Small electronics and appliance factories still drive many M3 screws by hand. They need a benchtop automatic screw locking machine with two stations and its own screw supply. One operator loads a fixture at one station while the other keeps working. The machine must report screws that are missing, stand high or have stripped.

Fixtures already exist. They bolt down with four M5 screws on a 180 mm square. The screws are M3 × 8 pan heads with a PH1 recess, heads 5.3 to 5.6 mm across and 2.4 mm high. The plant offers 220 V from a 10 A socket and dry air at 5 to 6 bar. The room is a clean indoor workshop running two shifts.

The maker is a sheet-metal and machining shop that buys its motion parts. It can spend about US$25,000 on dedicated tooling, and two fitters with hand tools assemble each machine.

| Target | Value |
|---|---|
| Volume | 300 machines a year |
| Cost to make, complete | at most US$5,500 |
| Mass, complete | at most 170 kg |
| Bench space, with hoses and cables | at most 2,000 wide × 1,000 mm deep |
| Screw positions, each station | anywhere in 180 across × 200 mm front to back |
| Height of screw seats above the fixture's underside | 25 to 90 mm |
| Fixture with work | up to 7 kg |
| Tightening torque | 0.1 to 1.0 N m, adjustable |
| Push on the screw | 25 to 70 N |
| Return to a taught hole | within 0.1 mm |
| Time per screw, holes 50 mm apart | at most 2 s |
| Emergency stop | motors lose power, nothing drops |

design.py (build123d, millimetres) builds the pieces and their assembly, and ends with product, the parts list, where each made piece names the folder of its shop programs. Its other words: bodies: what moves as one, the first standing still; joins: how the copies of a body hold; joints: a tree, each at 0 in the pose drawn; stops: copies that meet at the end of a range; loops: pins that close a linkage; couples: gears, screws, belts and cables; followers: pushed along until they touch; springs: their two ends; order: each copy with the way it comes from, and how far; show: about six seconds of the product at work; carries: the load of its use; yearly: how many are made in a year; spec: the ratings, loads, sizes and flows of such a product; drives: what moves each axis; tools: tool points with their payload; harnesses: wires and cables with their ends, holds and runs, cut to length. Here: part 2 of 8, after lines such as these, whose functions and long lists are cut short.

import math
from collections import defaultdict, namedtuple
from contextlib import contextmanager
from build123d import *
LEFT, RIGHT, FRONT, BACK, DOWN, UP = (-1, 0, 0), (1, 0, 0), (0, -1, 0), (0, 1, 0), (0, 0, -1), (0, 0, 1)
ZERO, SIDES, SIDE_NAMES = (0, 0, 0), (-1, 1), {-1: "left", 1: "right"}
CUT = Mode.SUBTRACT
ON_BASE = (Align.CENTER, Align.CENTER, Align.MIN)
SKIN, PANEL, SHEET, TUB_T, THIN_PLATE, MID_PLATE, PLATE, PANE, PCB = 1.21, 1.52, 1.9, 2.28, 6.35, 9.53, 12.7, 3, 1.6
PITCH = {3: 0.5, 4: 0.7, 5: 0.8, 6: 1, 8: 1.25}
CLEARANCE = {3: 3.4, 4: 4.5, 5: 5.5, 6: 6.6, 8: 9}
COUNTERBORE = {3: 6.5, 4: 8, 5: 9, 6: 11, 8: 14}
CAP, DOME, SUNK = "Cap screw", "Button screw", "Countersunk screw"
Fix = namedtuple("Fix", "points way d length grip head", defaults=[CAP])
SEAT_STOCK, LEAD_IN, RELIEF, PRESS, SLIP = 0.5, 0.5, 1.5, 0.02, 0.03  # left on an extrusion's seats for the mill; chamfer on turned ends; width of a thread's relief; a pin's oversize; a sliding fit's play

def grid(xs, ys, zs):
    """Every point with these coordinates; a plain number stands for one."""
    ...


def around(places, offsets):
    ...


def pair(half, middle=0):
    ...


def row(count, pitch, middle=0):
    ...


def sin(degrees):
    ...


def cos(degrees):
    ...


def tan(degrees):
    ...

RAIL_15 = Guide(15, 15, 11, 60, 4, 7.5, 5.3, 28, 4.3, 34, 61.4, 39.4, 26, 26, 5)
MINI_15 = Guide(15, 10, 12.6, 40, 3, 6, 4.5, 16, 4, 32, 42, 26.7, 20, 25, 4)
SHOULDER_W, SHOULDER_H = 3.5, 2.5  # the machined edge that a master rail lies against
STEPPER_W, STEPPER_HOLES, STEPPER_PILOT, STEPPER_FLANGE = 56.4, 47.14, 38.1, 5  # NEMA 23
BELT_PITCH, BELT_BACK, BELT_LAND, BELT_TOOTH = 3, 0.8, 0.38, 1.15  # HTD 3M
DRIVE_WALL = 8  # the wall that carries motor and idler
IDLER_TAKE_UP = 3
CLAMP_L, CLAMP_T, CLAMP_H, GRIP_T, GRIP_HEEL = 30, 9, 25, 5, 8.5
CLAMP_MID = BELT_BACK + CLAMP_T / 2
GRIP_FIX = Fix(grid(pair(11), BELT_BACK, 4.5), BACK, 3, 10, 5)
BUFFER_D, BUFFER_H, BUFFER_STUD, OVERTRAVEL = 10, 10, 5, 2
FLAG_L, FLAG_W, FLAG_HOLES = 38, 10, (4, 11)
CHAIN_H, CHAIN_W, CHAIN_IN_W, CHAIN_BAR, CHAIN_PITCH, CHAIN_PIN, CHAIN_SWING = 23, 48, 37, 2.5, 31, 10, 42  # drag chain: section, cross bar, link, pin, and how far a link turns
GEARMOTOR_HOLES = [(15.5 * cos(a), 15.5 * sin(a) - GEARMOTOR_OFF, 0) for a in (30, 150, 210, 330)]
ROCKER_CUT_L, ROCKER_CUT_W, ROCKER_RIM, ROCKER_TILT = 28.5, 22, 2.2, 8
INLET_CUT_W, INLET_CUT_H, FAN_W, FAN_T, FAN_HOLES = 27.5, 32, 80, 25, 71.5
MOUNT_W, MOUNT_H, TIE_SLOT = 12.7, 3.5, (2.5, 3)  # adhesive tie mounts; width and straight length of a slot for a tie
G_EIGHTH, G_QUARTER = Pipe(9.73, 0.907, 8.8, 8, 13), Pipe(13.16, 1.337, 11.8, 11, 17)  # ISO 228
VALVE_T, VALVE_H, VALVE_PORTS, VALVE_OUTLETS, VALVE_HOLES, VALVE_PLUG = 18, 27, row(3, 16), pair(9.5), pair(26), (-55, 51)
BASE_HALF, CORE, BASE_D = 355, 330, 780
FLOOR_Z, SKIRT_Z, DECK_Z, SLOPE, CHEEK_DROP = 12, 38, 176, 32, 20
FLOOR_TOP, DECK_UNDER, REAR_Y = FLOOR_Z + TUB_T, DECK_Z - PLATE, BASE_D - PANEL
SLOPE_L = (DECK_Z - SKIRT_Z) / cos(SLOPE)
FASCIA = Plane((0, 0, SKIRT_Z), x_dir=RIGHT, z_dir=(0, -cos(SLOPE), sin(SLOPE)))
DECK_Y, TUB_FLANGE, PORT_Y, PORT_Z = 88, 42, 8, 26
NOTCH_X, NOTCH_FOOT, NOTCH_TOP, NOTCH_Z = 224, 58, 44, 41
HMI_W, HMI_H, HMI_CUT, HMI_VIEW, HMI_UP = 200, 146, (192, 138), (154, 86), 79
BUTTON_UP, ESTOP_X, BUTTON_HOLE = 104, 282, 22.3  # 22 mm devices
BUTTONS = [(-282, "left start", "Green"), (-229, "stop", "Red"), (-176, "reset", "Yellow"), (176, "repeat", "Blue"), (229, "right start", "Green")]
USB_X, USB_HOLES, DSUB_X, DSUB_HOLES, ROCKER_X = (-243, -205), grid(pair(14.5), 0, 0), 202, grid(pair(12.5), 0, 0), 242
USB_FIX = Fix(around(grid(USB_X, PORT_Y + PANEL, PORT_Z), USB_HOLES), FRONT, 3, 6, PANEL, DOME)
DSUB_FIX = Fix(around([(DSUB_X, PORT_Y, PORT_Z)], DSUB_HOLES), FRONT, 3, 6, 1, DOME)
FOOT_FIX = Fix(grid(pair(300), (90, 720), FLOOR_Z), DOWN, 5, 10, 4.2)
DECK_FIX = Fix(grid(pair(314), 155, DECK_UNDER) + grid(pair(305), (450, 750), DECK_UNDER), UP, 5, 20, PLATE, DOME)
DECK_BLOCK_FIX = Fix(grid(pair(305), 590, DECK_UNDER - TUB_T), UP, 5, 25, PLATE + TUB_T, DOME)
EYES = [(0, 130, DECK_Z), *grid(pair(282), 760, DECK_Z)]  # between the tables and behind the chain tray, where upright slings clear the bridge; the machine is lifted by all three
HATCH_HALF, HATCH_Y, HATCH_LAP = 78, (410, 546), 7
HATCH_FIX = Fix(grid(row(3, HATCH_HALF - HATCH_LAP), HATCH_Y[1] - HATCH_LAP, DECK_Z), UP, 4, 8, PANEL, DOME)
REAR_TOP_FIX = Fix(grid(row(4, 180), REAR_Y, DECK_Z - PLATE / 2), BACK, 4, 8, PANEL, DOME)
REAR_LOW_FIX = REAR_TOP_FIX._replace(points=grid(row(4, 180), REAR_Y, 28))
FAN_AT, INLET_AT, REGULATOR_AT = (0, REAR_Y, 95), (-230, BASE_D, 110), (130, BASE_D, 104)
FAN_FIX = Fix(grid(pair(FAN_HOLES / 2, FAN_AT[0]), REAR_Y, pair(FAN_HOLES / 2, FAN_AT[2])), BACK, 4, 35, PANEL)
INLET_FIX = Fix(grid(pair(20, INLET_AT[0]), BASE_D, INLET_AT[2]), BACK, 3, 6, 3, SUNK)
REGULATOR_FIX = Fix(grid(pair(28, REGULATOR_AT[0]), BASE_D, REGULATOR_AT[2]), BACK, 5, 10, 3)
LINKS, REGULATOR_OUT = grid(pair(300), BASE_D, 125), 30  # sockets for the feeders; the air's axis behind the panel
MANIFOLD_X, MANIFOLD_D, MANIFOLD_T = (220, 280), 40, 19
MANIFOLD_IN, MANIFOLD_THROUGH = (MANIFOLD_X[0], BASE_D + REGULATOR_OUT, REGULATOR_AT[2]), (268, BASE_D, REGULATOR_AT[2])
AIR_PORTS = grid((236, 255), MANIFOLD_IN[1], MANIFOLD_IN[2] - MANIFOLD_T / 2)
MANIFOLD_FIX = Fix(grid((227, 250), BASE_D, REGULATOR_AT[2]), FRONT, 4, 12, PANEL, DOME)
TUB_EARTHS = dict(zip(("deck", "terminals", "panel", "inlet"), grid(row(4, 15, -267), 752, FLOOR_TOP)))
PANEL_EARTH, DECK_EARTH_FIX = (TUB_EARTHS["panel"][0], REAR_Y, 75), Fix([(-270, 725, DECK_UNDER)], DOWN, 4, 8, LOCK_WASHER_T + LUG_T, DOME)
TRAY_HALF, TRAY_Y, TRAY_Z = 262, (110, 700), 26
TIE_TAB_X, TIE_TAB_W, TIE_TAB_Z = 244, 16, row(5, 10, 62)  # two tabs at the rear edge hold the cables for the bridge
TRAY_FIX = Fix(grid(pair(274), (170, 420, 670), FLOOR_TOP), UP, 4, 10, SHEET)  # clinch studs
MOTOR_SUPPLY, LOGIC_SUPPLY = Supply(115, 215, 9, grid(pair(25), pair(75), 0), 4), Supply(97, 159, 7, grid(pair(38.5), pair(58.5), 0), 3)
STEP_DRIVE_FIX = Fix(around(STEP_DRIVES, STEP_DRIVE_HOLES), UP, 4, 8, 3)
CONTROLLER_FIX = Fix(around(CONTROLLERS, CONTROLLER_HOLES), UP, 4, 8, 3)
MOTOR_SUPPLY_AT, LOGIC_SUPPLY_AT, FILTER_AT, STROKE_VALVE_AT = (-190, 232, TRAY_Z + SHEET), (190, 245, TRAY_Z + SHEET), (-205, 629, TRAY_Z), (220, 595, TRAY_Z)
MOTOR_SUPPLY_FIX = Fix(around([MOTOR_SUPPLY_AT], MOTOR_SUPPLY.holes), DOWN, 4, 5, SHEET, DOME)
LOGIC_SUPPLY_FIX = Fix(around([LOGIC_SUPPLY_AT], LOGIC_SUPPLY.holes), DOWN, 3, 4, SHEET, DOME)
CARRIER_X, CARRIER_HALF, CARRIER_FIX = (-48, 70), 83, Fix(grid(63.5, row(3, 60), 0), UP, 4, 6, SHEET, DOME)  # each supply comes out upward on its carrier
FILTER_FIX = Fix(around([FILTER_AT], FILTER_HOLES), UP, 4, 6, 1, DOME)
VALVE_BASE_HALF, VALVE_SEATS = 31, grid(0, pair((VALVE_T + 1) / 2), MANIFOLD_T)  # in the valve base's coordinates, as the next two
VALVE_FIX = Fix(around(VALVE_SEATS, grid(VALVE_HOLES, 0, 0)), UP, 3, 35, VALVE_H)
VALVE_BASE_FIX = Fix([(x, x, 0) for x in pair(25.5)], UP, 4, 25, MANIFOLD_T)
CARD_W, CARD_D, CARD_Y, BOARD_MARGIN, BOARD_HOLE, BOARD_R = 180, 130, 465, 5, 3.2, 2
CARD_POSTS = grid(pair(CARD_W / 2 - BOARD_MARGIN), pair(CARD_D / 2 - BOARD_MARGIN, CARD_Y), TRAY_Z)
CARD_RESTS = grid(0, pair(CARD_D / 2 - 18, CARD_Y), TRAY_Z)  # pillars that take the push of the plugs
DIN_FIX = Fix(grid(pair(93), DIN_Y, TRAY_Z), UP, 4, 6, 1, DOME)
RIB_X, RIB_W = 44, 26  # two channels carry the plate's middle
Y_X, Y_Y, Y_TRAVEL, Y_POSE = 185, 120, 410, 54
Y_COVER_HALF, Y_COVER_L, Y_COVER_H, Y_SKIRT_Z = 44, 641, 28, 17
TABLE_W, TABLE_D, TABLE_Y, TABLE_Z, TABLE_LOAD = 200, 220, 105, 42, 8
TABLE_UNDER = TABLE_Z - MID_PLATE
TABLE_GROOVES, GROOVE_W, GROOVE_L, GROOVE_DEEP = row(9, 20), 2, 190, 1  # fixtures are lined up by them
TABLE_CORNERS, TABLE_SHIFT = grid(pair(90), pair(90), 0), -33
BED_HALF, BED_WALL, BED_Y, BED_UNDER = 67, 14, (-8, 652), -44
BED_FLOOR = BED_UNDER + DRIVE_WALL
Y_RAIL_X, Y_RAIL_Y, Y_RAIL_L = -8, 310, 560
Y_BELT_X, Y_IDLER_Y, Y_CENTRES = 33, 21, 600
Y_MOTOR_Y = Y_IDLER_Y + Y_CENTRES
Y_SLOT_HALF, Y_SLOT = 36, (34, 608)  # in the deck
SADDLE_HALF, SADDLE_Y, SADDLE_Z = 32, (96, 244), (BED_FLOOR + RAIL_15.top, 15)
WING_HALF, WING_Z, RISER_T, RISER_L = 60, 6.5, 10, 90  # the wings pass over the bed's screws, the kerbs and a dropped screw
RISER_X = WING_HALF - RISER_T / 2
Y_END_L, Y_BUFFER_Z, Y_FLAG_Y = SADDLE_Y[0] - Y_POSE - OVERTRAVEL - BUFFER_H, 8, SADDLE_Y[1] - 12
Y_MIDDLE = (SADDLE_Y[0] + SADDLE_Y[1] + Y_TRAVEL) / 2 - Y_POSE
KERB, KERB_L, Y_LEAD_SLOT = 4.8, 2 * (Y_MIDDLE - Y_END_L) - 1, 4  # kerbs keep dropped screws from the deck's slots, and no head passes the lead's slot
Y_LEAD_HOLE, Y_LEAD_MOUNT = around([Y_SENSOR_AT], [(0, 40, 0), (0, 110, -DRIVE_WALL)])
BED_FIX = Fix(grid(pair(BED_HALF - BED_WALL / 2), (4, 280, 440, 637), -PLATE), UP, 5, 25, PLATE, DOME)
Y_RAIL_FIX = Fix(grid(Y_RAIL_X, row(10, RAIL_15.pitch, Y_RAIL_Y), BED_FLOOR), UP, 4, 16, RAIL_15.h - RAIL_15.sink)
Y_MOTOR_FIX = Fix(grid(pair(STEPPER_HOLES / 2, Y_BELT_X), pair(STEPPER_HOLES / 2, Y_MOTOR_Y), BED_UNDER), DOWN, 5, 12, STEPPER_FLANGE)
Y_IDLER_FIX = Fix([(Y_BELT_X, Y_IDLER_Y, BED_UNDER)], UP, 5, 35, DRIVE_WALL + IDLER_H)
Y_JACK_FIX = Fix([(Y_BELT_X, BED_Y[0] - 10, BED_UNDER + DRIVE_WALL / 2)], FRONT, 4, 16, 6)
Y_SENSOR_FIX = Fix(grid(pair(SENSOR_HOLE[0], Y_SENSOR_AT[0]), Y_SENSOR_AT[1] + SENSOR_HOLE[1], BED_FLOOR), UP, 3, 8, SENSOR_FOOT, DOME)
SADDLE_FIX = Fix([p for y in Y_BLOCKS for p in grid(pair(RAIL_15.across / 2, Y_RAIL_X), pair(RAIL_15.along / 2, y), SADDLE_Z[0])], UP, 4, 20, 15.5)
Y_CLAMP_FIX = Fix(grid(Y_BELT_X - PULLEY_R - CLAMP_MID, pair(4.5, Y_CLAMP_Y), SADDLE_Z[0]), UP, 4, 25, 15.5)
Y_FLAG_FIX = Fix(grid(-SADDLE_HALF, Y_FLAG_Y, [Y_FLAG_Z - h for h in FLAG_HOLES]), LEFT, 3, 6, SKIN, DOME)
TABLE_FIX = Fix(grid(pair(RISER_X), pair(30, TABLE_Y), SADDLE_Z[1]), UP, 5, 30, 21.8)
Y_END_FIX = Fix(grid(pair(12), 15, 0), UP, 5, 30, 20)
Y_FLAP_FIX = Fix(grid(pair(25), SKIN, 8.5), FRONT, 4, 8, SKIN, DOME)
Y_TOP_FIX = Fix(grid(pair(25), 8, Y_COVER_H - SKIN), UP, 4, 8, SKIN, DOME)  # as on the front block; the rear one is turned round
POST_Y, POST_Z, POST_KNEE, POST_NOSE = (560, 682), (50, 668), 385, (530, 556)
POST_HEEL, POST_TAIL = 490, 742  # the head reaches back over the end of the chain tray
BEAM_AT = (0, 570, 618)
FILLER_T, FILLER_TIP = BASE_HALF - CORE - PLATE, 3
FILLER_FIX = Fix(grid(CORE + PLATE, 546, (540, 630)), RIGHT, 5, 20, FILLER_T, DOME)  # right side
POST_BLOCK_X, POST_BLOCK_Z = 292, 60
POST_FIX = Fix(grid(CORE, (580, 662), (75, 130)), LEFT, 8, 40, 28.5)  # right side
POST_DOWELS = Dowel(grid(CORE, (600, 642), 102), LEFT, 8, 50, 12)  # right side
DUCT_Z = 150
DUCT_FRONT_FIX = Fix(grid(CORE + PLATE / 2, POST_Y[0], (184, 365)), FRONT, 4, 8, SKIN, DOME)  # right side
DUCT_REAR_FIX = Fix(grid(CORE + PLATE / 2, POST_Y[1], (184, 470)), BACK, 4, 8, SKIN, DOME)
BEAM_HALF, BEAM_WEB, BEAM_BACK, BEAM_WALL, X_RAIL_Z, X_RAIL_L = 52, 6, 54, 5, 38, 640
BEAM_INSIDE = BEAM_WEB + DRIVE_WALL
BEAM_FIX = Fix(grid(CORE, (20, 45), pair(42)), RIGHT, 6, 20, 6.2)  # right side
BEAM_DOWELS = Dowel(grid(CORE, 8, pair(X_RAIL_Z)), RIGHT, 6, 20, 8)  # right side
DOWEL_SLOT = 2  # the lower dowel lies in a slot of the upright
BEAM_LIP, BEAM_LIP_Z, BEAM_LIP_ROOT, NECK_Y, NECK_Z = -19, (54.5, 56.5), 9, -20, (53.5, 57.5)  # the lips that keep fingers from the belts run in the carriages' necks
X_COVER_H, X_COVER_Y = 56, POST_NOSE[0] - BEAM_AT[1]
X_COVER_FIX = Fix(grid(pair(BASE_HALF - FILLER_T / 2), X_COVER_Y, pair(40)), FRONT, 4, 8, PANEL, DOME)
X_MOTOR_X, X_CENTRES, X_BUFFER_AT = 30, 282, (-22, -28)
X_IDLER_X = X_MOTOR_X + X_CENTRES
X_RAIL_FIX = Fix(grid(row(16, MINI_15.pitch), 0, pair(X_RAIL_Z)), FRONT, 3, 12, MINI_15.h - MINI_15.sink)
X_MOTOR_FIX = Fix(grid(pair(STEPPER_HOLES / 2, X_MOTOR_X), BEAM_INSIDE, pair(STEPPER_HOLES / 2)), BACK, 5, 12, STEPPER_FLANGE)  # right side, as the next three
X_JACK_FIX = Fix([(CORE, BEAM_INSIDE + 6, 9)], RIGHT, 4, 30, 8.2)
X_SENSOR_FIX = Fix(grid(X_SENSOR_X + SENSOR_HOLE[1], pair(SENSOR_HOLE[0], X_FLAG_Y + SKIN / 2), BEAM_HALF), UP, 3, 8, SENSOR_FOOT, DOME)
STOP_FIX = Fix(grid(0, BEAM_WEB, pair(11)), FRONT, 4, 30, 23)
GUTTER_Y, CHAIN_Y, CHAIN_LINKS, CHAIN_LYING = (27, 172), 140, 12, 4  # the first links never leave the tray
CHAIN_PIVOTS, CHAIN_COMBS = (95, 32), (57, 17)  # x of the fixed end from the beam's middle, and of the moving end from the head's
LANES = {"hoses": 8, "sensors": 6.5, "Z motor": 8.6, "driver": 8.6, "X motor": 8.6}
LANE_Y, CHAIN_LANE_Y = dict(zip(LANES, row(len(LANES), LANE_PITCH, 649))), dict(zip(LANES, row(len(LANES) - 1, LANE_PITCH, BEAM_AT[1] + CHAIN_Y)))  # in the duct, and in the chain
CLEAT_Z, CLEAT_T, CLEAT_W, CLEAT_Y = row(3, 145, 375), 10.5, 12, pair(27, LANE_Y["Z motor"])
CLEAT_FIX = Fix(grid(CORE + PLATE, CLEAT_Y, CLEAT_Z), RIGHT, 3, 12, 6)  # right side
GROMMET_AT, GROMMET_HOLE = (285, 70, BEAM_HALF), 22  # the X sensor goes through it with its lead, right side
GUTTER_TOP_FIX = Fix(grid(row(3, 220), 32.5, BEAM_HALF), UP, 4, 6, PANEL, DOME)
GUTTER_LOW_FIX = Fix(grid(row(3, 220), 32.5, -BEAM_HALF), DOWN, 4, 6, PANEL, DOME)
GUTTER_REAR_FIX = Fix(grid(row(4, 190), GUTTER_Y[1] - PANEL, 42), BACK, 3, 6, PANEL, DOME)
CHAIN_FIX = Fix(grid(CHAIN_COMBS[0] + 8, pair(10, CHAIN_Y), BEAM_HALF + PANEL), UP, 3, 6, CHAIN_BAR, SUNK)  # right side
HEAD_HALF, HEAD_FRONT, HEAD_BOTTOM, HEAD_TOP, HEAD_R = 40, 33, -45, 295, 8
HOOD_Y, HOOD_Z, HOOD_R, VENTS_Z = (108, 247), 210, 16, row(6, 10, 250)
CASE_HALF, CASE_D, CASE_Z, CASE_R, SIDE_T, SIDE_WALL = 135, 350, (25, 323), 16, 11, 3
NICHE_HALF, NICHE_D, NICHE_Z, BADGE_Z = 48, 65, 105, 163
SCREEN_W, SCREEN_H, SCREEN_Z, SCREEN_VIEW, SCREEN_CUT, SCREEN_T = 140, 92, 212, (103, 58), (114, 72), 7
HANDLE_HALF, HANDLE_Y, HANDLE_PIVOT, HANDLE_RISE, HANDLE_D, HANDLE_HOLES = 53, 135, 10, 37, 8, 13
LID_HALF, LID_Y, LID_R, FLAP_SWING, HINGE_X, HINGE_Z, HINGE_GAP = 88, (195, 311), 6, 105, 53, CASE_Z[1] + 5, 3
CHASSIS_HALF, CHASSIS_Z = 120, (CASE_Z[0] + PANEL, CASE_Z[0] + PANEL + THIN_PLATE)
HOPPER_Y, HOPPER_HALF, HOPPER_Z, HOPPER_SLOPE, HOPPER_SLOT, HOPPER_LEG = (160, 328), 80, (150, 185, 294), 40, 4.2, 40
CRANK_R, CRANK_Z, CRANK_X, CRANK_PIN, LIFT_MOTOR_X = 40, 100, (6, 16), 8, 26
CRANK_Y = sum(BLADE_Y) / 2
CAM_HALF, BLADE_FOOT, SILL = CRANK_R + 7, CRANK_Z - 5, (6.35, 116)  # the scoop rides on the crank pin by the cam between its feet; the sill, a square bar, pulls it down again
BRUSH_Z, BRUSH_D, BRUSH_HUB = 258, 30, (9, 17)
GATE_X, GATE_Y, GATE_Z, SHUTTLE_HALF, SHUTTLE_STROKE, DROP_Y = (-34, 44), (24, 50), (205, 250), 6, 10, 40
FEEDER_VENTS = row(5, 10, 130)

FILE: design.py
GATE_COVER_FIX = Fix(grid(pair(24), GATE_Y[0] + 5, GATE_Z[1]), UP, 3, 12, THIN_PLATE)
NICHE_FIX = Fix(grid(pair(30), NICHE_D, 135), FRONT, 3, 6, SKIN, DOME)
HOPPER_FIX = Fix(grid(pair(28), (HOPPER_Y[0] + 13, HOPPER_Y[1] - 13), CHASSIS_Z[1]), UP, 4, 8, SHEET)
FRONT_GUIDE_FIX = Fix(grid(0, HOPPER_Y[0], (60, 135)), FRONT, 4, 12, SHEET, DOME)
REAR_GUIDE_FIX = Fix(grid(0, HOPPER_Y[1], (60, 135)), BACK, 4, 8, SHEET, DOME)
LIFT_BRACKET_FIX = Fix(grid(LIFT_MOTOR_X + 16, pair(26, CRANK_Y), CHASSIS_Z[1]), UP, 4, 8, SHEET)
LIFT_MOTOR_FIX = Fix([(LIFT_MOTOR_X, CRANK_Y + x, CRANK_Z + y) for x, y, _ in GEARMOTOR_HOLES], LEFT, 3, 4, SHEET, DOME)
SILL_FIX = Fix(grid(0, pair(CAM_HALF + 6.5, CRANK_Y), BLADE_FOOT), DOWN, 3, 12, SILL[0])
BRUSH_MOTOR_FIX = Fix([(x, HOPPER_Y[0] - SHEET, BRUSH_Z - y) for x, y, _ in GEARMOTOR_HOLES], BACK, 3, 4, SHEET, DOME)
SCREEN_FIX = Fix(grid(pair(63), 0, pair(39, SCREEN_Z)), FRONT, 3, 8, 5, DOME)
HANDLE_FIX = Fix(grid(pair(HANDLE_HALF), pair(HANDLE_HOLES, HANDLE_Y), CASE_Z[1]), DOWN, 4, 6, PANEL, DOME)
HINGE_HOLES = [x + dx for x in pair(HINGE_X) for dx in pair(8)]
HINGE_FIX = Fix(grid(HINGE_HOLES, 11, CASE_Z[1] - HINGE_Z), UP, 3, 10, 4, DOME)  # from the hinges' axis, as the next
FLAP_FIX = Fix(grid(HINGE_HOLES, -16, CASE_Z[1] - PANE - HINGE_Z), UP, 3, 8, PANE + 2, DOME)

# ---- Ways of the lines that lie outside: over each head, with its length, and round each feeder, in their coordinates
DRIVER_LOOPS = {-1: [445, (-30, -20, 215), (-65, -25, 270), (-55, 15, 320), (-10, 70, 335), (45, 135, 318)], 1: [425, (5, -12, 220), (40, -15, 265), (100, 20, 300), (135, 80, 312), (110, 145, 305)]}
FEEDER_LOOPS = {-1: [(58, 150, 6), (64, 250, 6)], 1: [(245, 8, 21), (302, 56, 51), (335, 150, 100), (325, 240, 132), (265, 320, 150), (165, 355, 155)]}
OUTLET_BENDS = {-1: [(41, 57, 25), (49, 78, 9), (54, 105, 4)], 1: [(41, 10, 25), (61, -4, 10), (85, -18, 4), (150, -32, 4), (200, -20, 8)]}
HOSE_FORKS = {-1: ((70, 420, 6), BACK), 1: ((50, CASE_D + 7, FEEDER_VENTS[-1] - 5), (-cos(5), 0, -sin(5)))}  # where the ring sensor's lead leaves the feed hose; the right one is tied to a bar of the vent
HOSE_CLIP_R, HOSE_CLIP_T, HOSE_CLIP_EAR = 4, 1.2, 10
DUCT_CLIP_FIX = Fix([(CORE + PLATE / 2, POST_Y[1], 320)], BACK, 4, 10, SKIN + HOSE_CLIP_T, DOME)  # behind the right duct
TAIL_CLIP_FIX = Fix([(CORE + PLATE / 2, POST_TAIL, 650)], BACK, 4, 10, HOSE_CLIP_T, DOME)  # behind the right upright's head
HOOD_CLIP_FIX = Fix([(HEAD_HALF - 16, HOOD_Y[0] + 40, HEAD_TOP)], UP, 4, 6, HOSE_CLIP_T, DOME)


# ---------------------------------------------------------------- Features, for use inside BuildPart

def at(point, way=UP, x=None):
    """A place whose z points along way."""
    return Plane(point, x_dir=x, z_dir=way).location


def step(point, way, distance):
    return tuple(Vector(point) + Vector(way) * distance)


def handed(fix, side):
    """A right-hand screw pattern, for either side."""
    return fix._replace(points=[(side * x, y, z) for x, y, z in fix.points], way=(side * fix.way[0], *fix.way[1:]))


def shifted(fix, by):
    return fix._replace(points=[step(p, by, 1) for p in fix.points])


def outline(corners):
    """A sketch through corners (u, v) or (u, v, radius)."""
    points = [c[:2] for c in corners]
    if sum(a[0] * b[1] - b[0] * a[1] for a, b in zip(points, points[1:] + points[:1])) < 0:
        points.reverse()
    with BuildSketch() as sketch:
        Polygon(*points, align=None)
        for u, v, radius in [c for c in corners if len(c) == 3 and c[2]]:
            fillet(sketch.vertices().sort_by_distance((u, v, 0))[0], radius)
    return sketch.sketch


def oblong(us, vs, radius=0):
    return [(us[0], vs[0], radius), (us[1], vs[0], radius), (us[1], vs[1], radius), (us[0], vs[1], radius)]


def both_halves(corners):
    """An outline that is symmetric about u = 0, from its right half."""
    return corners + [(-c[0], *c[1:]) for c in reversed(corners)]


def prism(axis, corners, span, mode=Mode.ADD):
    """Extrudes an outline over a span of x (corners are y, z), y (x, z) or z (x, y)."""
    low, high = sorted(span)
    plane = {"x": Plane.YZ.offset(low), "y": Plane.XZ.offset(-high), "z": Plane.XY.offset(low)}[axis]
    extrude(plane * outline(corners), amount=high - low, dir=plane.z_dir, mode=mode)


def block(xs, ys, zs, mode=Mode.ADD):
    with Locations(tuple(sum(span) / 2 for span in (xs, ys, zs))):
        Box(*(abs(b - a) for a, b in (xs, ys, zs)), mode=mode)


def folded(axis, line, t, span, radius=None):
    """Sheet of thickness t on the left of a line of corners, bent to one inside radius (t if not given)."""
    radius = radius or t
    ways = [(Vector(b) - Vector(a)).normalized() for a, b in zip(line, line[1:])]
    near, far = [], []
    for point, a, b in zip(line, ways[:1] + ways, ways + ways[-1:]):
        across = Vector(-(a + b).Y, (a + b).X) * t / (1 + a.dot(b))
        turn = a.cross(b).Z
        radii = (0, 0) if abs(turn) < 1e-9 else (radius + t, radius) if turn > 0 else (radius, radius + t)
        near.append((*point, radii[0]))
        far.append((point[0] + across.X, point[1] + across.Y, radii[1]))
    prism(axis, near + far[::-1], span)


def rounds(points, way, d, length, mode=Mode.ADD):
    with Locations(*[at(p, way) for p in points]):
        Cylinder(d / 2, length, align=ON_BASE, mode=mode)


def drill(points, way, d, depth):
    rounds(points, way, d, depth, CUT)


def slots(points, way, along, width, travel, depth):
    with BuildSketch(mode=Mode.PRIVATE) as slot:
        SlotCenterToCenter(travel, width)
    extrude([at(p, way, along) * slot.sketch.face() for p in points], amount=depth, dir=way, mode=CUT)


def turned(profile, mode=Mode.ADD):
    """Revolves corners (r, z) about z."""
    revolve(Plane.XZ * outline(profile), Axis.Z, mode=mode)


def hexagon(flats, span, mode=Mode.ADD):
    prism("z", [(flats / 2 / cos(30) * cos(60 * k), flats / 2 / cos(30) * sin(60 * k)) for k in range(6)], span, mode)


def tapped(fix, through=None):
    """The threads of a screw pattern: through a wall, or blind with room under the tip."""
    into = tuple(-v for v in fix.way)
    depth = through or math.ceil(fix.length - fix.grip + 1.5 * PITCH[fix.d])
    drill(fix.points, into, fix.d, depth)
    if not through:
        drill(fix.points, into, round(fix.d - PITCH[fix.d], 1), depth + 2 * PITCH[fix.d])


def cleared(fix, thick=None):
    """The clearance holes of a screw pattern; the heads are sunk where the piece is thicker than the grip."""
    drill(fix.points, fix.way, CLEARANCE[fix.d], fix.grip)
    seats = [step(p, fix.way, fix.grip) for p in fix.points]
    if thick:
        drill(seats, fix.way, COUNTERBORE[fix.d], thick - fix.grip)
    if fix.head == SUNK:
        with Locations(*[at(p, fix.way) for p in seats]):
            Cone(fix.d / 2, 1.12 * fix.d, 0.62 * fix.d, align=(Align.CENTER, Align.CENTER, Align.MAX), mode=CUT)


def reamed(dowels, near=0, far=0, play=0):
    """The holes of a dowel pattern, on the side that the dowels come from and beyond the joint."""
    drill([step(p, dowels.way, -far) for p in dowels.points], dowels.way, dowels.d + play, near + far)


def stud_end(d, shoulder, length):
    """Corners (r, z) of a threaded end, from its relief at the shoulder to the axis; length is negative downward."""
    r, way, tip = d / 2, math.copysign(1, length), shoulder + length
    core = r - 0.7 * PITCH[d]
    return [(core, shoulder), (core, shoulder + way * RELIEF), (r, shoulder + way * RELIEF), (r, tip - way * LEAD_IN), (r - LEAD_IN, tip), (0, tip)]


def buffer_hole(point, way, through=None):
    tapped(Fix([point], way, 4, BUFFER_STUD, 0), through)


def pipe_ports(points, way, depth):
    """Drillings that begin with a G1/8 thread."""
    drill(points, way, G_EIGHTH.d, G_EIGHTH.deep)
    drill(points, way, G_EIGHTH.core, depth)


def slope_y(z, behind=0):
    """Where the base's sloping front, or a face behind it, lies at this height."""
    return (z - SKIRT_Z) * tan(SLOPE) + behind / cos(SLOPE)


def trim_to_front():
    """Cuts away what would stand in the front panel."""
    knee = SKIRT_Z - SHEET * tan(SLOPE / 2)
    prism("x", [(-1, 0), (SHEET, 0), (SHEET, knee, SHEET), (slope_y(DECK_Z + 1, SHEET), DECK_Z + 1), (-1, DECK_Z + 1)], pair(BASE_HALF + 1), CUT)


# ---------------------------------------------------------------- Base

def make_tub():
    lip = CORE - TUB_FLANGE
    with BuildPart() as tub:
        folded("y", [(-lip, DECK_UNDER), (-CORE, DECK_UNDER), (-CORE, FLOOR_Z), (CORE, FLOOR_Z), (CORE, DECK_UNDER), (lip, DECK_UNDER)], TUB_T, (PORT_Y + PANEL, REAR_Y))
        trim_to_front()
        block(pair(CORE), (0, DECK_Y + 12), (DECK_UNDER - 8, DECK_Z), CUT)
        block(pair(lip), (REAR_Y - 8, REAR_Y), (FLOOR_Z, FLOOR_TOP), CUT)  # reliefs of the rear flange
        folded("x", [(REAR_Y - 8, FLOOR_Z), (REAR_Y, FLOOR_Z), (REAR_Y, FLOOR_Z + 24)], TUB_T, pair(lip - 3))
        tapped(REAR_LOW_FIX, TUB_T)
        drill([*TRAY_FIX.points, *TUB_EARTHS.values()], DOWN, TRAY_FIX.d, TUB_T)  # clinch studs M4
        drill(DECK_FIX.points + shifted(FOOT_FIX, (0, 0, TUB_T)).points, DOWN, 6.4, TUB_T)  # clinch nuts M5
        cleared(DECK_BLOCK_FIX)
        for side in SIDES:
            cleared(handed(POST_FIX, side))
            reamed(handed(POST_DOWELS, side), near=TUB_T, play=1)
        prism("x", oblong((POST_Y[1] + 6, 740), (TIE_TAB_Z[0] - 10, TIE_TAB_Z[-1] + 30), 12), pair(CORE), CUT)  # cables to the ducts
    return tub.part


def cheek():
    """The right cheek, with its chamfered top."""
    width = BASE_HALF - CORE
    top, shoulder = Vector(CORE, slope_y(DECK_Z, SHEET), DECK_Z), Vector(BASE_HALF, slope_y(DECK_Z - CHEEK_DROP, SHEET), DECK_Z - CHEEK_DROP)
    with BuildPart() as part:
        folded("y", [(CORE - 1, FLOOR_Z), (BASE_HALF, FLOOR_Z), (BASE_HALF, shoulder.Z), (CORE + width / 20, DECK_Z - CHEEK_DROP / 20)], PANEL, (0, REAR_Y))
        trim_to_front()
        with BuildSketch(Plane(top, x_dir=shoulder - top, z_dir=(CHEEK_DROP, 0, width))):  # the chamfer's end is square to the sheet
            Rectangle((shoulder - top).length, 4, align=(Align.MIN, Align.MAX))
        extrude(amount=-PANEL, mode=CUT)
        block((CORE, BASE_HALF), (POST_Y[0] - PANEL, POST_Y[1] + PANEL), (DUCT_Z - 0.3, DECK_Z), CUT)
    return part.part


def make_right_cheek():
    return cheek()


def make_left_cheek():
    return mirror(cheek(), Plane.YZ)


def make_cheek_end():
    with BuildPart() as end:
        prism("y", [(CORE, FLOOR_Z + PANEL), (BASE_HALF - PANEL, FLOOR_Z + PANEL, 2), (BASE_HALF - PANEL, DECK_Z - CHEEK_DROP - 1, 2), (CORE, DECK_Z - 2.2)], (REAR_Y - PANEL, REAR_Y))
    return end.part


def make_front_panel():
    with BuildPart() as panel:
        folded("x", [(slope_y(DECK_Z), DECK_Z), (0, SKIRT_Z), (0, FLOOR_Z)], SHEET, pair(BASE_HALF))
        with BuildSketch(FASCIA):
            with Locations((0, HMI_UP)):
                Rectangle(*HMI_CUT)
            with Locations(*[(x, BUTTON_UP) for x, _, _ in BUTTONS], (ESTOP_X, BUTTON_UP)):
                Circle(BUTTON_HOLE / 2)
        extrude(amount=-SHEET, mode=CUT)
        for side in SIDES:
            extrude(FASCIA * outline([(side * CORE, SLOPE_L), (side * BASE_HALF, SLOPE_L), (side * BASE_HALF, SLOPE_L - CHEEK_DROP / cos(SLOPE))]), amount=-SHEET, mode=CUT)
            x = side * NOTCH_X
            prism("y", [(x - NOTCH_FOOT, FLOOR_Z), (x + NOTCH_FOOT, FLOOR_Z), (x + NOTCH_TOP, SKIRT_Z), (x - NOTCH_TOP, SKIRT_Z)], (0, PORT_Y), CUT)
            extrude(FASCIA * outline(oblong(pair(NOTCH_TOP, x), (-1, NOTCH_Z - SKIRT_Z))), amount=-2 * SHEET, mode=CUT)  # the notch runs through the bend
    return panel.part


def make_port_plate():
    span = (PORT_Y, PORT_Y + PANEL)
    with BuildPart() as plate:
        prism("y", both_halves([(CORE - 2, FLOOR_Z, 2), (CORE - 2, 46, 2), (HMI_W / 2 + 20, 46, 2), (HMI_W / 2 + 20, 24, 2)]), span)
        for x, w, h in [*[(x, 15, 8) for x in USB_X], (DSUB_X, 19.5, 11), (ROCKER_X, ROCKER_CUT_L, ROCKER_CUT_W)]:
            block(pair(w / 2, x), span, pair(h / 2, PORT_Z), CUT)
        cleared(USB_FIX)
        tapped(DSUB_FIX, PANEL)
    return plate.part


def make_rear_panel():
    span = (REAR_Y, BASE_D)
    with BuildPart() as panel:
        prism("y", both_halves([(BASE_HALF, FLOOR_Z, 3), (BASE_HALF, DECK_Z - CHEEK_DROP, 3), (CORE, DECK_Z, 3)]), span)
        for fix in (REAR_TOP_FIX, REAR_LOW_FIX, FAN_FIX, MANIFOLD_FIX):
            cleared(fix)
        for dz in row(9, 8):  # fan grille
            slots([step(FAN_AT, UP, dz)], BACK, RIGHT, 5, round(2 * math.sqrt(35 ** 2 - dz ** 2)), PANEL)
        slots(grid(-115, REAR_Y, row(9, 8, FAN_AT[2])), BACK, RIGHT, 5, 90, PANEL)  # air inlet
        prism("y", oblong(pair(INLET_CUT_W / 2, INLET_AT[0]), pair(INLET_CUT_H / 2, INLET_AT[2]), 1), span, CUT)
        tapped(INLET_FIX, PANEL)
        drill(REGULATOR_FIX.points, FRONT, 6.4, PANEL)  # clinch nuts M5
        drill(LINKS, FRONT, 16.2, PANEL)
        drill([MANIFOLD_THROUGH, REGULATOR_AT], FRONT, 17, PANEL)  # air, and the pressure switch's lead
        drill([PANEL_EARTH], BACK, 4, PANEL)  # clinch stud M4
    return panel.part


def make_deck():
    span = (DECK_UNDER, DECK_Z)
    with BuildPart() as deck:
        block(pair(CORE - 0.2), (DECK_Y, REAR_Y), span)
        prism("z", oblong(pair(HATCH_HALF - HATCH_LAP), (HATCH_Y[0] + HATCH_LAP, HATCH_Y[1] - 2 * HATCH_LAP), 8), span, CUT)  # over the motion card
        for side in SIDES:
            origin = (side * Y_X, Y_Y, DECK_Z)
            prism("z", oblong(pair(Y_SLOT_HALF, side * Y_X), [Y_Y + y for y in Y_SLOT], 6), span, CUT)
            slots([step(origin, (Y_BELT_X, Y_SLOT[0], 0), 1)], DOWN, BACK, 11, 2 * (Y_SLOT[0] - Y_IDLER_Y + IDLER_TAKE_UP), PLATE)  # for the idler's screw
            cleared(shifted(BED_FIX, origin))
            tapped(shifted(Y_END_FIX._replace(points=Y_END_FIX.points + turned_round(Y_END_FIX).points), origin), PLATE)
        cleared(DECK_FIX)
        cleared(DECK_BLOCK_FIX)
        tapped(HATCH_FIX, PLATE)
        tapped(REAR_TOP_FIX)
        tapped(DECK_EARTH_FIX, PLATE)
        drill(EYES, DOWN, 8, PLATE)  # M8
    return deck.part


def make_hatch():
    with BuildPart() as hatch:
        prism("z", oblong(pair(HATCH_HALF), HATCH_Y, 3), (DECK_Z, DECK_Z + PANEL))
        cleared(HATCH_FIX)
    return hatch.part


def make_upright_block():
    """Ties an upright to the deck; the left one is the right one turned round."""
    wall, top = CORE - TUB_T, DECK_UNDER - TUB_T
    x, y, z = DECK_BLOCK_FIX.points[1]
    with BuildPart() as part:
        prism("y", [(POST_BLOCK_X, POST_BLOCK_Z), (wall, POST_BLOCK_Z), (wall, top - 3), (wall - 3, top), (POST_BLOCK_X, top)], POST_Y)
        cleared(POST_FIX, CORE - POST_BLOCK_X)
        reamed(POST_DOWELS, near=CORE - POST_BLOCK_X)
        tapped(DECK_BLOCK_FIX._replace(points=grid(x, (y, sum(POST_Y) - y), z)))
    return part.part


def make_floor_rib():
    top = TRAY_Z - SHEET
    with BuildPart() as rib:
        folded("y", [(RIB_W / 2, FLOOR_TOP), (RIB_W / 2, top), (-RIB_W / 2, top), (-RIB_W / 2, FLOOR_TOP)], PANEL, (TRAY_Y[0] + 25, TRAY_Y[1] - 25))
    return rib.part


def make_electrics_plate():
    edge, under, rear = TRAY_HALF + 20, TRAY_Z - SHEET, TRAY_Y[1]
    with BuildPart() as plate:
        folded("y", [(-edge, FLOOR_TOP), (-TRAY_HALF + SHEET, FLOOR_TOP), (-TRAY_HALF + SHEET, under), (TRAY_HALF - SHEET, under), (TRAY_HALF - SHEET, FLOOR_TOP), (edge, FLOOR_TOP)], SHEET, (TRAY_Y[0], rear - 5))
        for x in pair(TIE_TAB_X):
            folded("x", [(rear - 5, under), (rear, under), (rear, TIE_TAB_Z[-1] + 10)], SHEET, pair(TIE_TAB_W / 2, x))
            slots(grid(x, rear, row(len(LANES) + 1, 10, TIE_TAB_Z[2])), FRONT, RIGHT, *TIE_SLOT, SHEET)
        for (x, y, _), along in PLATE_TIES:
            slots([(x + off * along[1], y + off * along[0], TRAY_Z) for off in pair(3.5)], DOWN, along, *TIE_SLOT, SHEET)
        cleared(TRAY_FIX)
        drill(MOTOR_SUPPLY_FIX.points + LOGIC_SUPPLY_FIX.points, DOWN, 10, 2 * SHEET)  # for the heads under the carriers
        for side, (x, y, _) in zip(SIDES, (MOTOR_SUPPLY_AT, LOGIC_SUPPLY_AT)):
            tapped(shifted(handed(CARRIER_FIX, -side), (x, y, TRAY_Z)), SHEET)
        for fix in (STEP_DRIVE_FIX, CONTROLLER_FIX, FILTER_FIX, DIN_FIX, shifted(VALVE_BASE_FIX, STROKE_VALVE_AT)):
            tapped(fix, SHEET)
        drill(CARD_POSTS, DOWN, 3, SHEET)  # M3
        drill(CARD_RESTS, DOWN, 4, SHEET)  # M4
    return plate.part


def make_supply_carrier():
    with BuildPart() as plate:  # takes either supply
        prism("z", oblong(CARRIER_X, pair(CARRIER_HALF), 3), (0, SHEET))
        for supply in (MOTOR_SUPPLY, LOGIC_SUPPLY):
            drill(supply.holes, UP, CLEARANCE[supply.thread], SHEET)
        cleared(CARRIER_FIX)
    return plate.part


def make_valve_base():
    """Carries two valves; the middle gallery brings the air, the outer ones lead to the silencers."""
    with BuildPart() as base:
        prism("z", oblong(pair(VALVE_BASE_HALF), pair(VALVE_BASE_HALF), 2), (0, MANIFOLD_T))
        pipe_ports(grid(VALVE_PORTS, VALVE_BASE_HALF, MANIFOLD_T / 2), FRONT, VALVE_BASE_HALF + 15)
        drill(around(VALVE_SEATS, grid(VALVE_PORTS, 0, 0)), DOWN, 5.5, MANIFOLD_T / 2)
        tapped(VALVE_FIX)
        cleared(VALVE_BASE_FIX)
    return base.part


def make_air_manifold():
    with BuildPart() as manifold:
        block(MANIFOLD_X, (BASE_D, BASE_D + MANIFOLD_D), pair(MANIFOLD_T / 2, MANIFOLD_IN[2]))
        pipe_ports([MANIFOLD_IN], RIGHT, MANIFOLD_THROUGH[0] - MANIFOLD_X[0] + 5)
        pipe_ports([MANIFOLD_THROUGH], BACK, REGULATOR_OUT + 1)
        pipe_ports(AIR_PORTS, UP, MANIFOLD_T / 2 + 2)
        tapped(MANIFOLD_FIX)
    return manifold.part


def bare_board(width, depth):
    with BuildPart() as board:
        with BuildSketch():
            RectangleRounded(width, depth, BOARD_R)
            with GridLocations(width - 2 * BOARD_MARGIN, depth - 2 * BOARD_MARGIN, 2, 2):
                Circle(BOARD_HOLE / 2, mode=CUT)
        extrude(amount=PCB)
    return board.part


def make_motion_card():
    return bare_board(CARD_W, CARD_D)


# ---------------------------------------------------------------- Y axes

def turned_round(fix):
    """A pattern of the front end block, at the rear one."""
    return fix._replace(points=[(-x, 2 * Y_MIDDLE - y, z) for x, y, z in fix.points])


def y_bed_section(stock=0):
    """As extruded, stock lies on the walls' tops, the rail's seat and its shoulder."""
    inner, edge, seat = BED_HALF - BED_WALL, Y_RAIL_X - RAIL_15.w / 2, Y_RAIL_X + RAIL_15.w / 2 + 1
    wall = [(BED_HALF, BED_UNDER, 1), (BED_HALF, stock - PLATE, 0.8 * stock), (inner, stock - PLATE, 0.8 * stock), (inner, BED_FLOOR, 1)]
    floor = [(edge + stock, BED_FLOOR + stock), (edge + stock, BED_FLOOR + SHOULDER_H, 0.8 * stock), (edge - SHOULDER_W, BED_FLOOR + SHOULDER_H, 0.5), (edge - SHOULDER_W, BED_FLOOR, 1)]
    pad = [(seat + stock, BED_FLOOR), (seat, BED_FLOOR + stock)] if stock else []
    return outline(wall + pad + floor + [(-x, z, r) for x, z, r in reversed(wall)])


def make_y_bed():
    with BuildPart() as bed:
        extrude(Plane.XZ.offset(-BED_Y[1]) * y_bed_section(), amount=BED_Y[1] - BED_Y[0], dir=FRONT)
        drill([(Y_BELT_X, Y_MOTOR_Y, BED_UNDER)], UP, STEPPER_PILOT + 0.1, DRIVE_WALL)  # NEMA 23 mount
        slots(Y_IDLER_FIX.points, UP, BACK, CLEARANCE[5], 2 * IDLER_TAKE_UP, DRIVE_WALL)
        tapped(BED_FIX)
        tapped(Y_MOTOR_FIX)
        tapped(Y_RAIL_FIX, DRIVE_WALL)
        tapped(Y_SENSOR_FIX, DRIVE_WALL)
        slots([Y_LEAD_HOLE], DOWN, BACK, Y_LEAD_SLOT, 28, DRIVE_WALL)  # the sensor's lead
    return bed.part


def make_saddle():
    with BuildPart() as saddle:
        block(pair(SADDLE_HALF), SADDLE_Y, SADDLE_Z)
        (front, rear), fork = pair(RISER_L / 2, TABLE_Y), Y_COVER_HALF + 2  # the wings reach forward, past the end block
        prism("z", both_halves([(fork, SADDLE_Y[0], 10), (fork, front), (WING_HALF, front), (WING_HALF, rear), (SADDLE_HALF, rear, 5), (SADDLE_HALF, rear + 10)]), (WING_Z, SADDLE_Z[1]))
        for fix in (SADDLE_FIX, Y_CLAMP_FIX):
            cleared(fix, SADDLE_Z[1] - SADDLE_Z[0])
        tapped(TABLE_FIX, SADDLE_Z[1] - WING_Z)
        tapped(Y_FLAG_FIX)
    return saddle.part


def make_table_riser():
    with BuildPart() as riser:
        prism("z", oblong(pair(RISER_T / 2), pair(RISER_L / 2), 1), (0, TABLE_UNDER - SADDLE_Z[1]))
        cleared(shifted(TABLE_FIX, (-RISER_X, -TABLE_Y, -SADDLE_Z[1])))
    return riser.part


def make_table():
    fix = shifted(TABLE_FIX, (0, -TABLE_Y, -TABLE_Z))
    with BuildPart() as table:
        prism("z", oblong(pair(TABLE_W / 2), pair(TABLE_D / 2), 3), (-MID_PLATE, 0))
        cleared(fix, TABLE_Z - SADDLE_Z[1])
        cleared(shifted(fix, (TABLE_SHIFT, 0, 0)), TABLE_Z - SADDLE_Z[1])  # a second place on the risers
        slots(grid(TABLE_GROOVES, 0, 0), DOWN, BACK, GROOVE_W, GROOVE_L, GROOVE_DEEP)
        drill(TABLE_CORNERS + grid(pair(RISER_X), 0, 0), DOWN, 5, MID_PLATE)  # M5, for fixtures
    return table.part


def make_y_end_block():
    top = Y_COVER_H - SKIN
    with BuildPart() as end:
        prism("x", [(SKIN, 0), (Y_END_L, 0), (Y_END_L, top), (SKIN + 1.5, top), (SKIN, top - 1.5)], pair(Y_COVER_HALF - 3))
        cleared(Y_END_FIX, top)
        tapped(Y_FLAP_FIX)
        tapped(Y_TOP_FIX)
        buffer_hole((0, Y_END_L, Y_BUFFER_Z), BACK)
    return end.part


def make_kerb():
    with BuildPart() as kerb:
        block(pair(KERB / 2), pair(KERB_L / 2), pair(KERB / 2))
    return kerb.part


def make_y_cover():
    with BuildPart() as cover:
        folded("y", [(Y_COVER_HALF, Y_SKIRT_Z), (Y_COVER_HALF, Y_COVER_H), (-Y_COVER_HALF, Y_COVER_H), (-Y_COVER_HALF, Y_SKIRT_Z)], SKIN, (3, Y_COVER_L))
        folded("x", [(3, Y_COVER_H), (0, Y_COVER_H), (0, 0.5)], SKIN, pair(Y_COVER_HALF - 2.5))
        block(pair(Y_COVER_HALF), (0, SKIN), (0.5, Y_COVER_H - 3))  # the flap closes the whole end
        cleared(Y_FLAP_FIX)
        cleared(turned_round(Y_TOP_FIX))
    return cover.part


def make_y_tensioner():
    front = Y_JACK_FIX.points[0][1]
    with BuildPart() as nut:
        prism("x", [(front, BED_UNDER - 8), (Y_IDLER_Y + 10, BED_UNDER - 8), (Y_IDLER_Y + 10, BED_UNDER), (front + 6, BED_UNDER), (front + 6, BED_UNDER + 10), (front, BED_UNDER + 10)], pair(8, Y_BELT_X))
        tapped(Y_IDLER_FIX, 8)
        tapped(Y_JACK_FIX, 6)
    return nut.part

def make_belt_clamp():
    """x along the belt, y = 0 on its pitch line, z from the carriage's face."""
    with BuildPart() as clamp:
        block(pair(CLAMP_L / 2), (BELT_BACK, BELT_BACK + CLAMP_T), (0, CLAMP_H))
        cleared(GRIP_FIX, CLAMP_T)
        tapped(Fix(grid(pair(4.5), CLAMP_MID, 0), DOWN, 4, 10, 0))
    return clamp.part


def make_belt_grip():
    with BuildPart() as grip:
        prism("x", [(-GRIP_T, 0.5), (BELT_BACK, 0.5), (BELT_BACK, GRIP_HEEL), (-BELT_LAND, GRIP_HEEL), (-BELT_LAND, CLAMP_H), (-GRIP_T, CLAMP_H)], pair(CLAMP_L / 2))
        slots(grid(row(10, BELT_PITCH), BELT_BACK, CLAMP_H), FRONT, UP, 2, 2 * (CLAMP_H - GRIP_HEEL), BELT_BACK + BELT_LAND + BELT_TOOTH + 0.1)  # a groove for each tooth
        tapped(GRIP_FIX, GRIP_T + BELT_BACK)
    return grip.part


def make_flag():
    with BuildPart() as flag:
        prism("z", oblong((0, FLAG_L), pair(FLAG_W / 2), 1), (0, SKIN))
        drill(grid(FLAG_HOLES, 0, 0), UP, CLEARANCE[3], SKIN)
    return flag.part


# ---------------------------------------------------------------- Bridge

def upright(slotted):
    """The right upright; its head leans forward to the beam."""
    span, dowels = (CORE, CORE + PLATE), shifted(BEAM_DOWELS, BEAM_AT)
    with BuildPart() as plate:
        prism("x", [(POST_Y[0], POST_Z[0], 3), (POST_Y[1], POST_Z[0], 3), (POST_Y[1], POST_HEEL, 12), (POST_TAIL, POST_NOSE[1], 12), (POST_TAIL, POST_Z[1], 3),
                    (POST_NOSE[0], POST_Z[1], 3), (*POST_NOSE, 12), (POST_Y[0], POST_KNEE, 12)], span)
        prism("x", oblong(pair(25, LANE_Y["Z motor"]), (BEAM_AT[2] - BEAM_HALF, BEAM_AT[2] + 8), 7), span, CUT)  # cables to the beam
        for fix in (POST_FIX, FILLER_FIX):
            tapped(fix, PLATE)
        reamed(POST_DOWELS, far=PLATE)
        reamed(dowels, near=PLATE)
        if slotted:
            slots(dowels.points[:1], RIGHT, UP, dowels.d + SLIP, DOWEL_SLOT, PLATE)
        for fix in (BEAM_FIX, X_JACK_FIX):
            cleared(shifted(fix, BEAM_AT), PLATE)
        for fix in (DUCT_FRONT_FIX, DUCT_REAR_FIX, CLEAT_FIX, DUCT_CLIP_FIX, TAIL_CLIP_FIX):
            tapped(fix)
        buffer_hole(step((CORE, *X_BUFFER_AT), BEAM_AT, 1), LEFT)
    return plate.part


def make_right_upright(slotted=True):
    return upright(slotted)


def make_left_upright(slotted=True):
    return mirror(upright(slotted), Plane.YZ)


def make_upright_filler():
    """Lies before the duct, and makes the leaning edge as wide as upright and duct together; it carries the beam cover."""
    (front, chin), rear = POST_NOSE, POST_Y[0] - SKIN - 0.3
    tip = chin - (rear - FILLER_TIP - front) * (chin - POST_KNEE) / (POST_Y[0] - front)
    with BuildPart() as filler:
        prism("x", [(rear, tip), (rear, POST_Z[1]), (front, POST_Z[1], 3), (front, chin, 12), (rear - FILLER_TIP, tip)], (CORE + PLATE, BASE_HALF))
        cleared(FILLER_FIX)
        tapped(shifted(X_COVER_FIX, BEAM_AT))
    return filler.part


def make_cable_cleat():
    """z = 0 on the upright, y as in the base."""
    with BuildPart() as cleat:
        prism("z", oblong(pair(CLEAT_W / 2), (CLEAT_Y[0] - 5.5, CLEAT_Y[1] + 5.5), 2), (0, CLEAT_T))
        for d in set(LANES.values()):  # like bundles share a groove
            lanes = [LANE_Y[name] for name in LANES if LANES[name] == d]
            block(pair(CLEAT_W / 2), (min(lanes) - d / 2, max(lanes) + d / 2), (0, d), CUT)
        cleared(CLEAT_FIX._replace(points=grid(0, CLEAT_Y, 0), way=UP), CLEAT_T)
    return cleat.part


def duct():
    """The right cable duct, over the outside of its upright."""
    front, rear, top = POST_Y[0] - SKIN, POST_Y[1] + SKIN, POST_Z[1]
    with BuildPart() as part:
        folded("z", [(CORE + 0.5, front), (BASE_HALF, front), (BASE_HALF, rear), (CORE + 0.5, rear)], SKIN, (DUCT_Z, top - 3))
        folded("y", [(BASE_HALF, top - 3), (BASE_HALF, top), (CORE + PLATE + 0.3, top)], SKIN, (front + 2.5, rear - 2.5))
        block((CORE, CORE + PLATE + 0.3), (front, POST_Y[0]), (POST_KNEE - 6, top), CUT)
        block((CORE, CORE + PLATE + 0.3), (POST_Y[1], rear), (POST_HEEL - 6, top), CUT)
        for fix in (DUCT_FRONT_FIX, DUCT_REAR_FIX, DUCT_CLIP_FIX):
            cleared(fix)
    return part.part


def make_right_duct():
    return duct()


def make_left_duct():
    return mirror(duct(), Plane.YZ)


def beam_section(stock=0):
    """As extruded, stock lies on the rail seats and on the shoulder under the upper rail."""
    top, back, boss, edge = BEAM_HALF - BEAM_WALL, BEAM_BACK - BEAM_WALL, 36, X_RAIL_Z - MINI_15.w / 2
    outer = [(BEAM_BACK, BEAM_HALF, 2), (BEAM_LIP_ROOT, BEAM_HALF, 1), (BEAM_LIP_ROOT, BEAM_LIP_Z[1], 2), (BEAM_LIP, BEAM_LIP_Z[1], 0.8), (BEAM_LIP, BEAM_LIP_Z[0], 0.8), (BEAM_WEB, BEAM_LIP_Z[0], 1),
             (BEAM_WEB, X_RAIL_Z + 9, 1), (-stock, X_RAIL_Z + 9, 0.8 * stock)]
    shoulder = [(-stock, edge + stock), (-SHOULDER_H, edge + stock, 0.8 * stock), (-SHOULDER_H, edge - SHOULDER_W, 0.5), (BEAM_WEB, edge - SHOULDER_W, 1)]
    plain = [(-stock, X_RAIL_Z - 9, 0.8 * stock), (BEAM_WEB, X_RAIL_Z - 9, 1)]
    inner = [(back, boss, 2), (39, boss, 3), (39, top, 2), (26, top, 2), (26, boss, 3), (BEAM_INSIDE, boss, 2)]
    shell, void = [outline(upper + [(y, -z, r) for y, z, r in reversed(lower)]) for upper, lower in ((outer + shoulder, outer + plain), (inner, inner))]
    with BuildSketch(mode=Mode.PRIVATE) as section:
        add(shell)
        add(void, mode=CUT)
        with Locations(*[(y, z) for _, y, z in BEAM_FIX.points]):
            Circle((BEAM_FIX.d - PITCH[BEAM_FIX.d]) / 2, mode=CUT)  # screw ports
    return section.sketch


def make_beam():
    back = BEAM_BACK - BEAM_WALL
    with BuildPart() as beam:
        extrude(Plane.YZ * beam_section(), amount=CORE, both=True)
        prism("y", oblong(pair(2 * X_MOTOR_X + 1), pair(X_MOTOR_X + 1), 5), (back, BEAM_BACK), CUT)  # the motors stand in this window
        drill(grid(pair(X_MOTOR_X), BEAM_WEB, 0), BACK, STEPPER_PILOT + 0.1, DRIVE_WALL)  # NEMA 23 mounts
        slots(grid(pair(X_IDLER_X), BEAM_WEB, 0), BACK, RIGHT, CLEARANCE[5], 2 * IDLER_TAKE_UP, DRIVE_WALL)
        for side in SIDES:
            tapped(handed(BEAM_FIX, side), 16)
            reamed(handed(BEAM_DOWELS, side), far=BEAM_DOWELS.deep + 2)
            tapped(handed(X_MOTOR_FIX, side), DRIVE_WALL)
            tapped(handed(X_SENSOR_FIX, side))
        tapped(X_RAIL_FIX)
        tapped(STOP_FIX, DRIVE_WALL)
        tapped(GUTTER_TOP_FIX, BEAM_WALL)
        tapped(GUTTER_LOW_FIX, BEAM_WALL)
    return beam.part


def make_beam_cover():
    front, fold = X_COVER_Y - PANEL, CORE - 3
    with BuildPart() as cover:
        folded("x", [(front + 10, X_COVER_H), (front, X_COVER_H), (front, -X_COVER_H), (front + 10, -X_COVER_H)], PANEL, pair(fold))
        prism("y", oblong(pair(BASE_HALF), pair(X_COVER_H - 3.5), 10), (front, X_COVER_Y))  # the ends lie on the uprights
        cleared(X_COVER_FIX)
    return cover.part


def make_chain_tray():
    edge, rear = BEAM_HALF + PANEL, GUTTER_Y[1] - PANEL
    with BuildPart() as tray:
        folded("x", [(rear, BEAM_HALF - 18), (rear, edge), (GUTTER_Y[0], edge)], PANEL, pair(CORE - 0.5))
        prism("z", oblong(pair(CHAIN_COMBS[0] - 2), pair(CHAIN_IN_W / 2, CHAIN_Y), 2), (BEAM_HALF, edge), CUT)
        drill(grid(pair(GROMMET_AT[0]), *GROMMET_AT[1:]), UP, GROMMET_HOLE, PANEL)
        cleared(GUTTER_TOP_FIX)
        tapped(GUTTER_REAR_FIX, PANEL)
        for side in SIDES:
            tapped(handed(CHAIN_FIX, side), PANEL)
    return tray.part


def make_tray_cover():
    edge = BEAM_HALF + PANEL
    with BuildPart() as cover:  # comes off to reach the X motors and the cables
        folded("x", [(GUTTER_Y[0], -edge), (GUTTER_Y[1], -edge), (GUTTER_Y[1], edge - 2 * PANEL)], PANEL, pair(CORE - 0.5))
        cleared(GUTTER_LOW_FIX)
        cleared(GUTTER_REAR_FIX)
    return cover.part
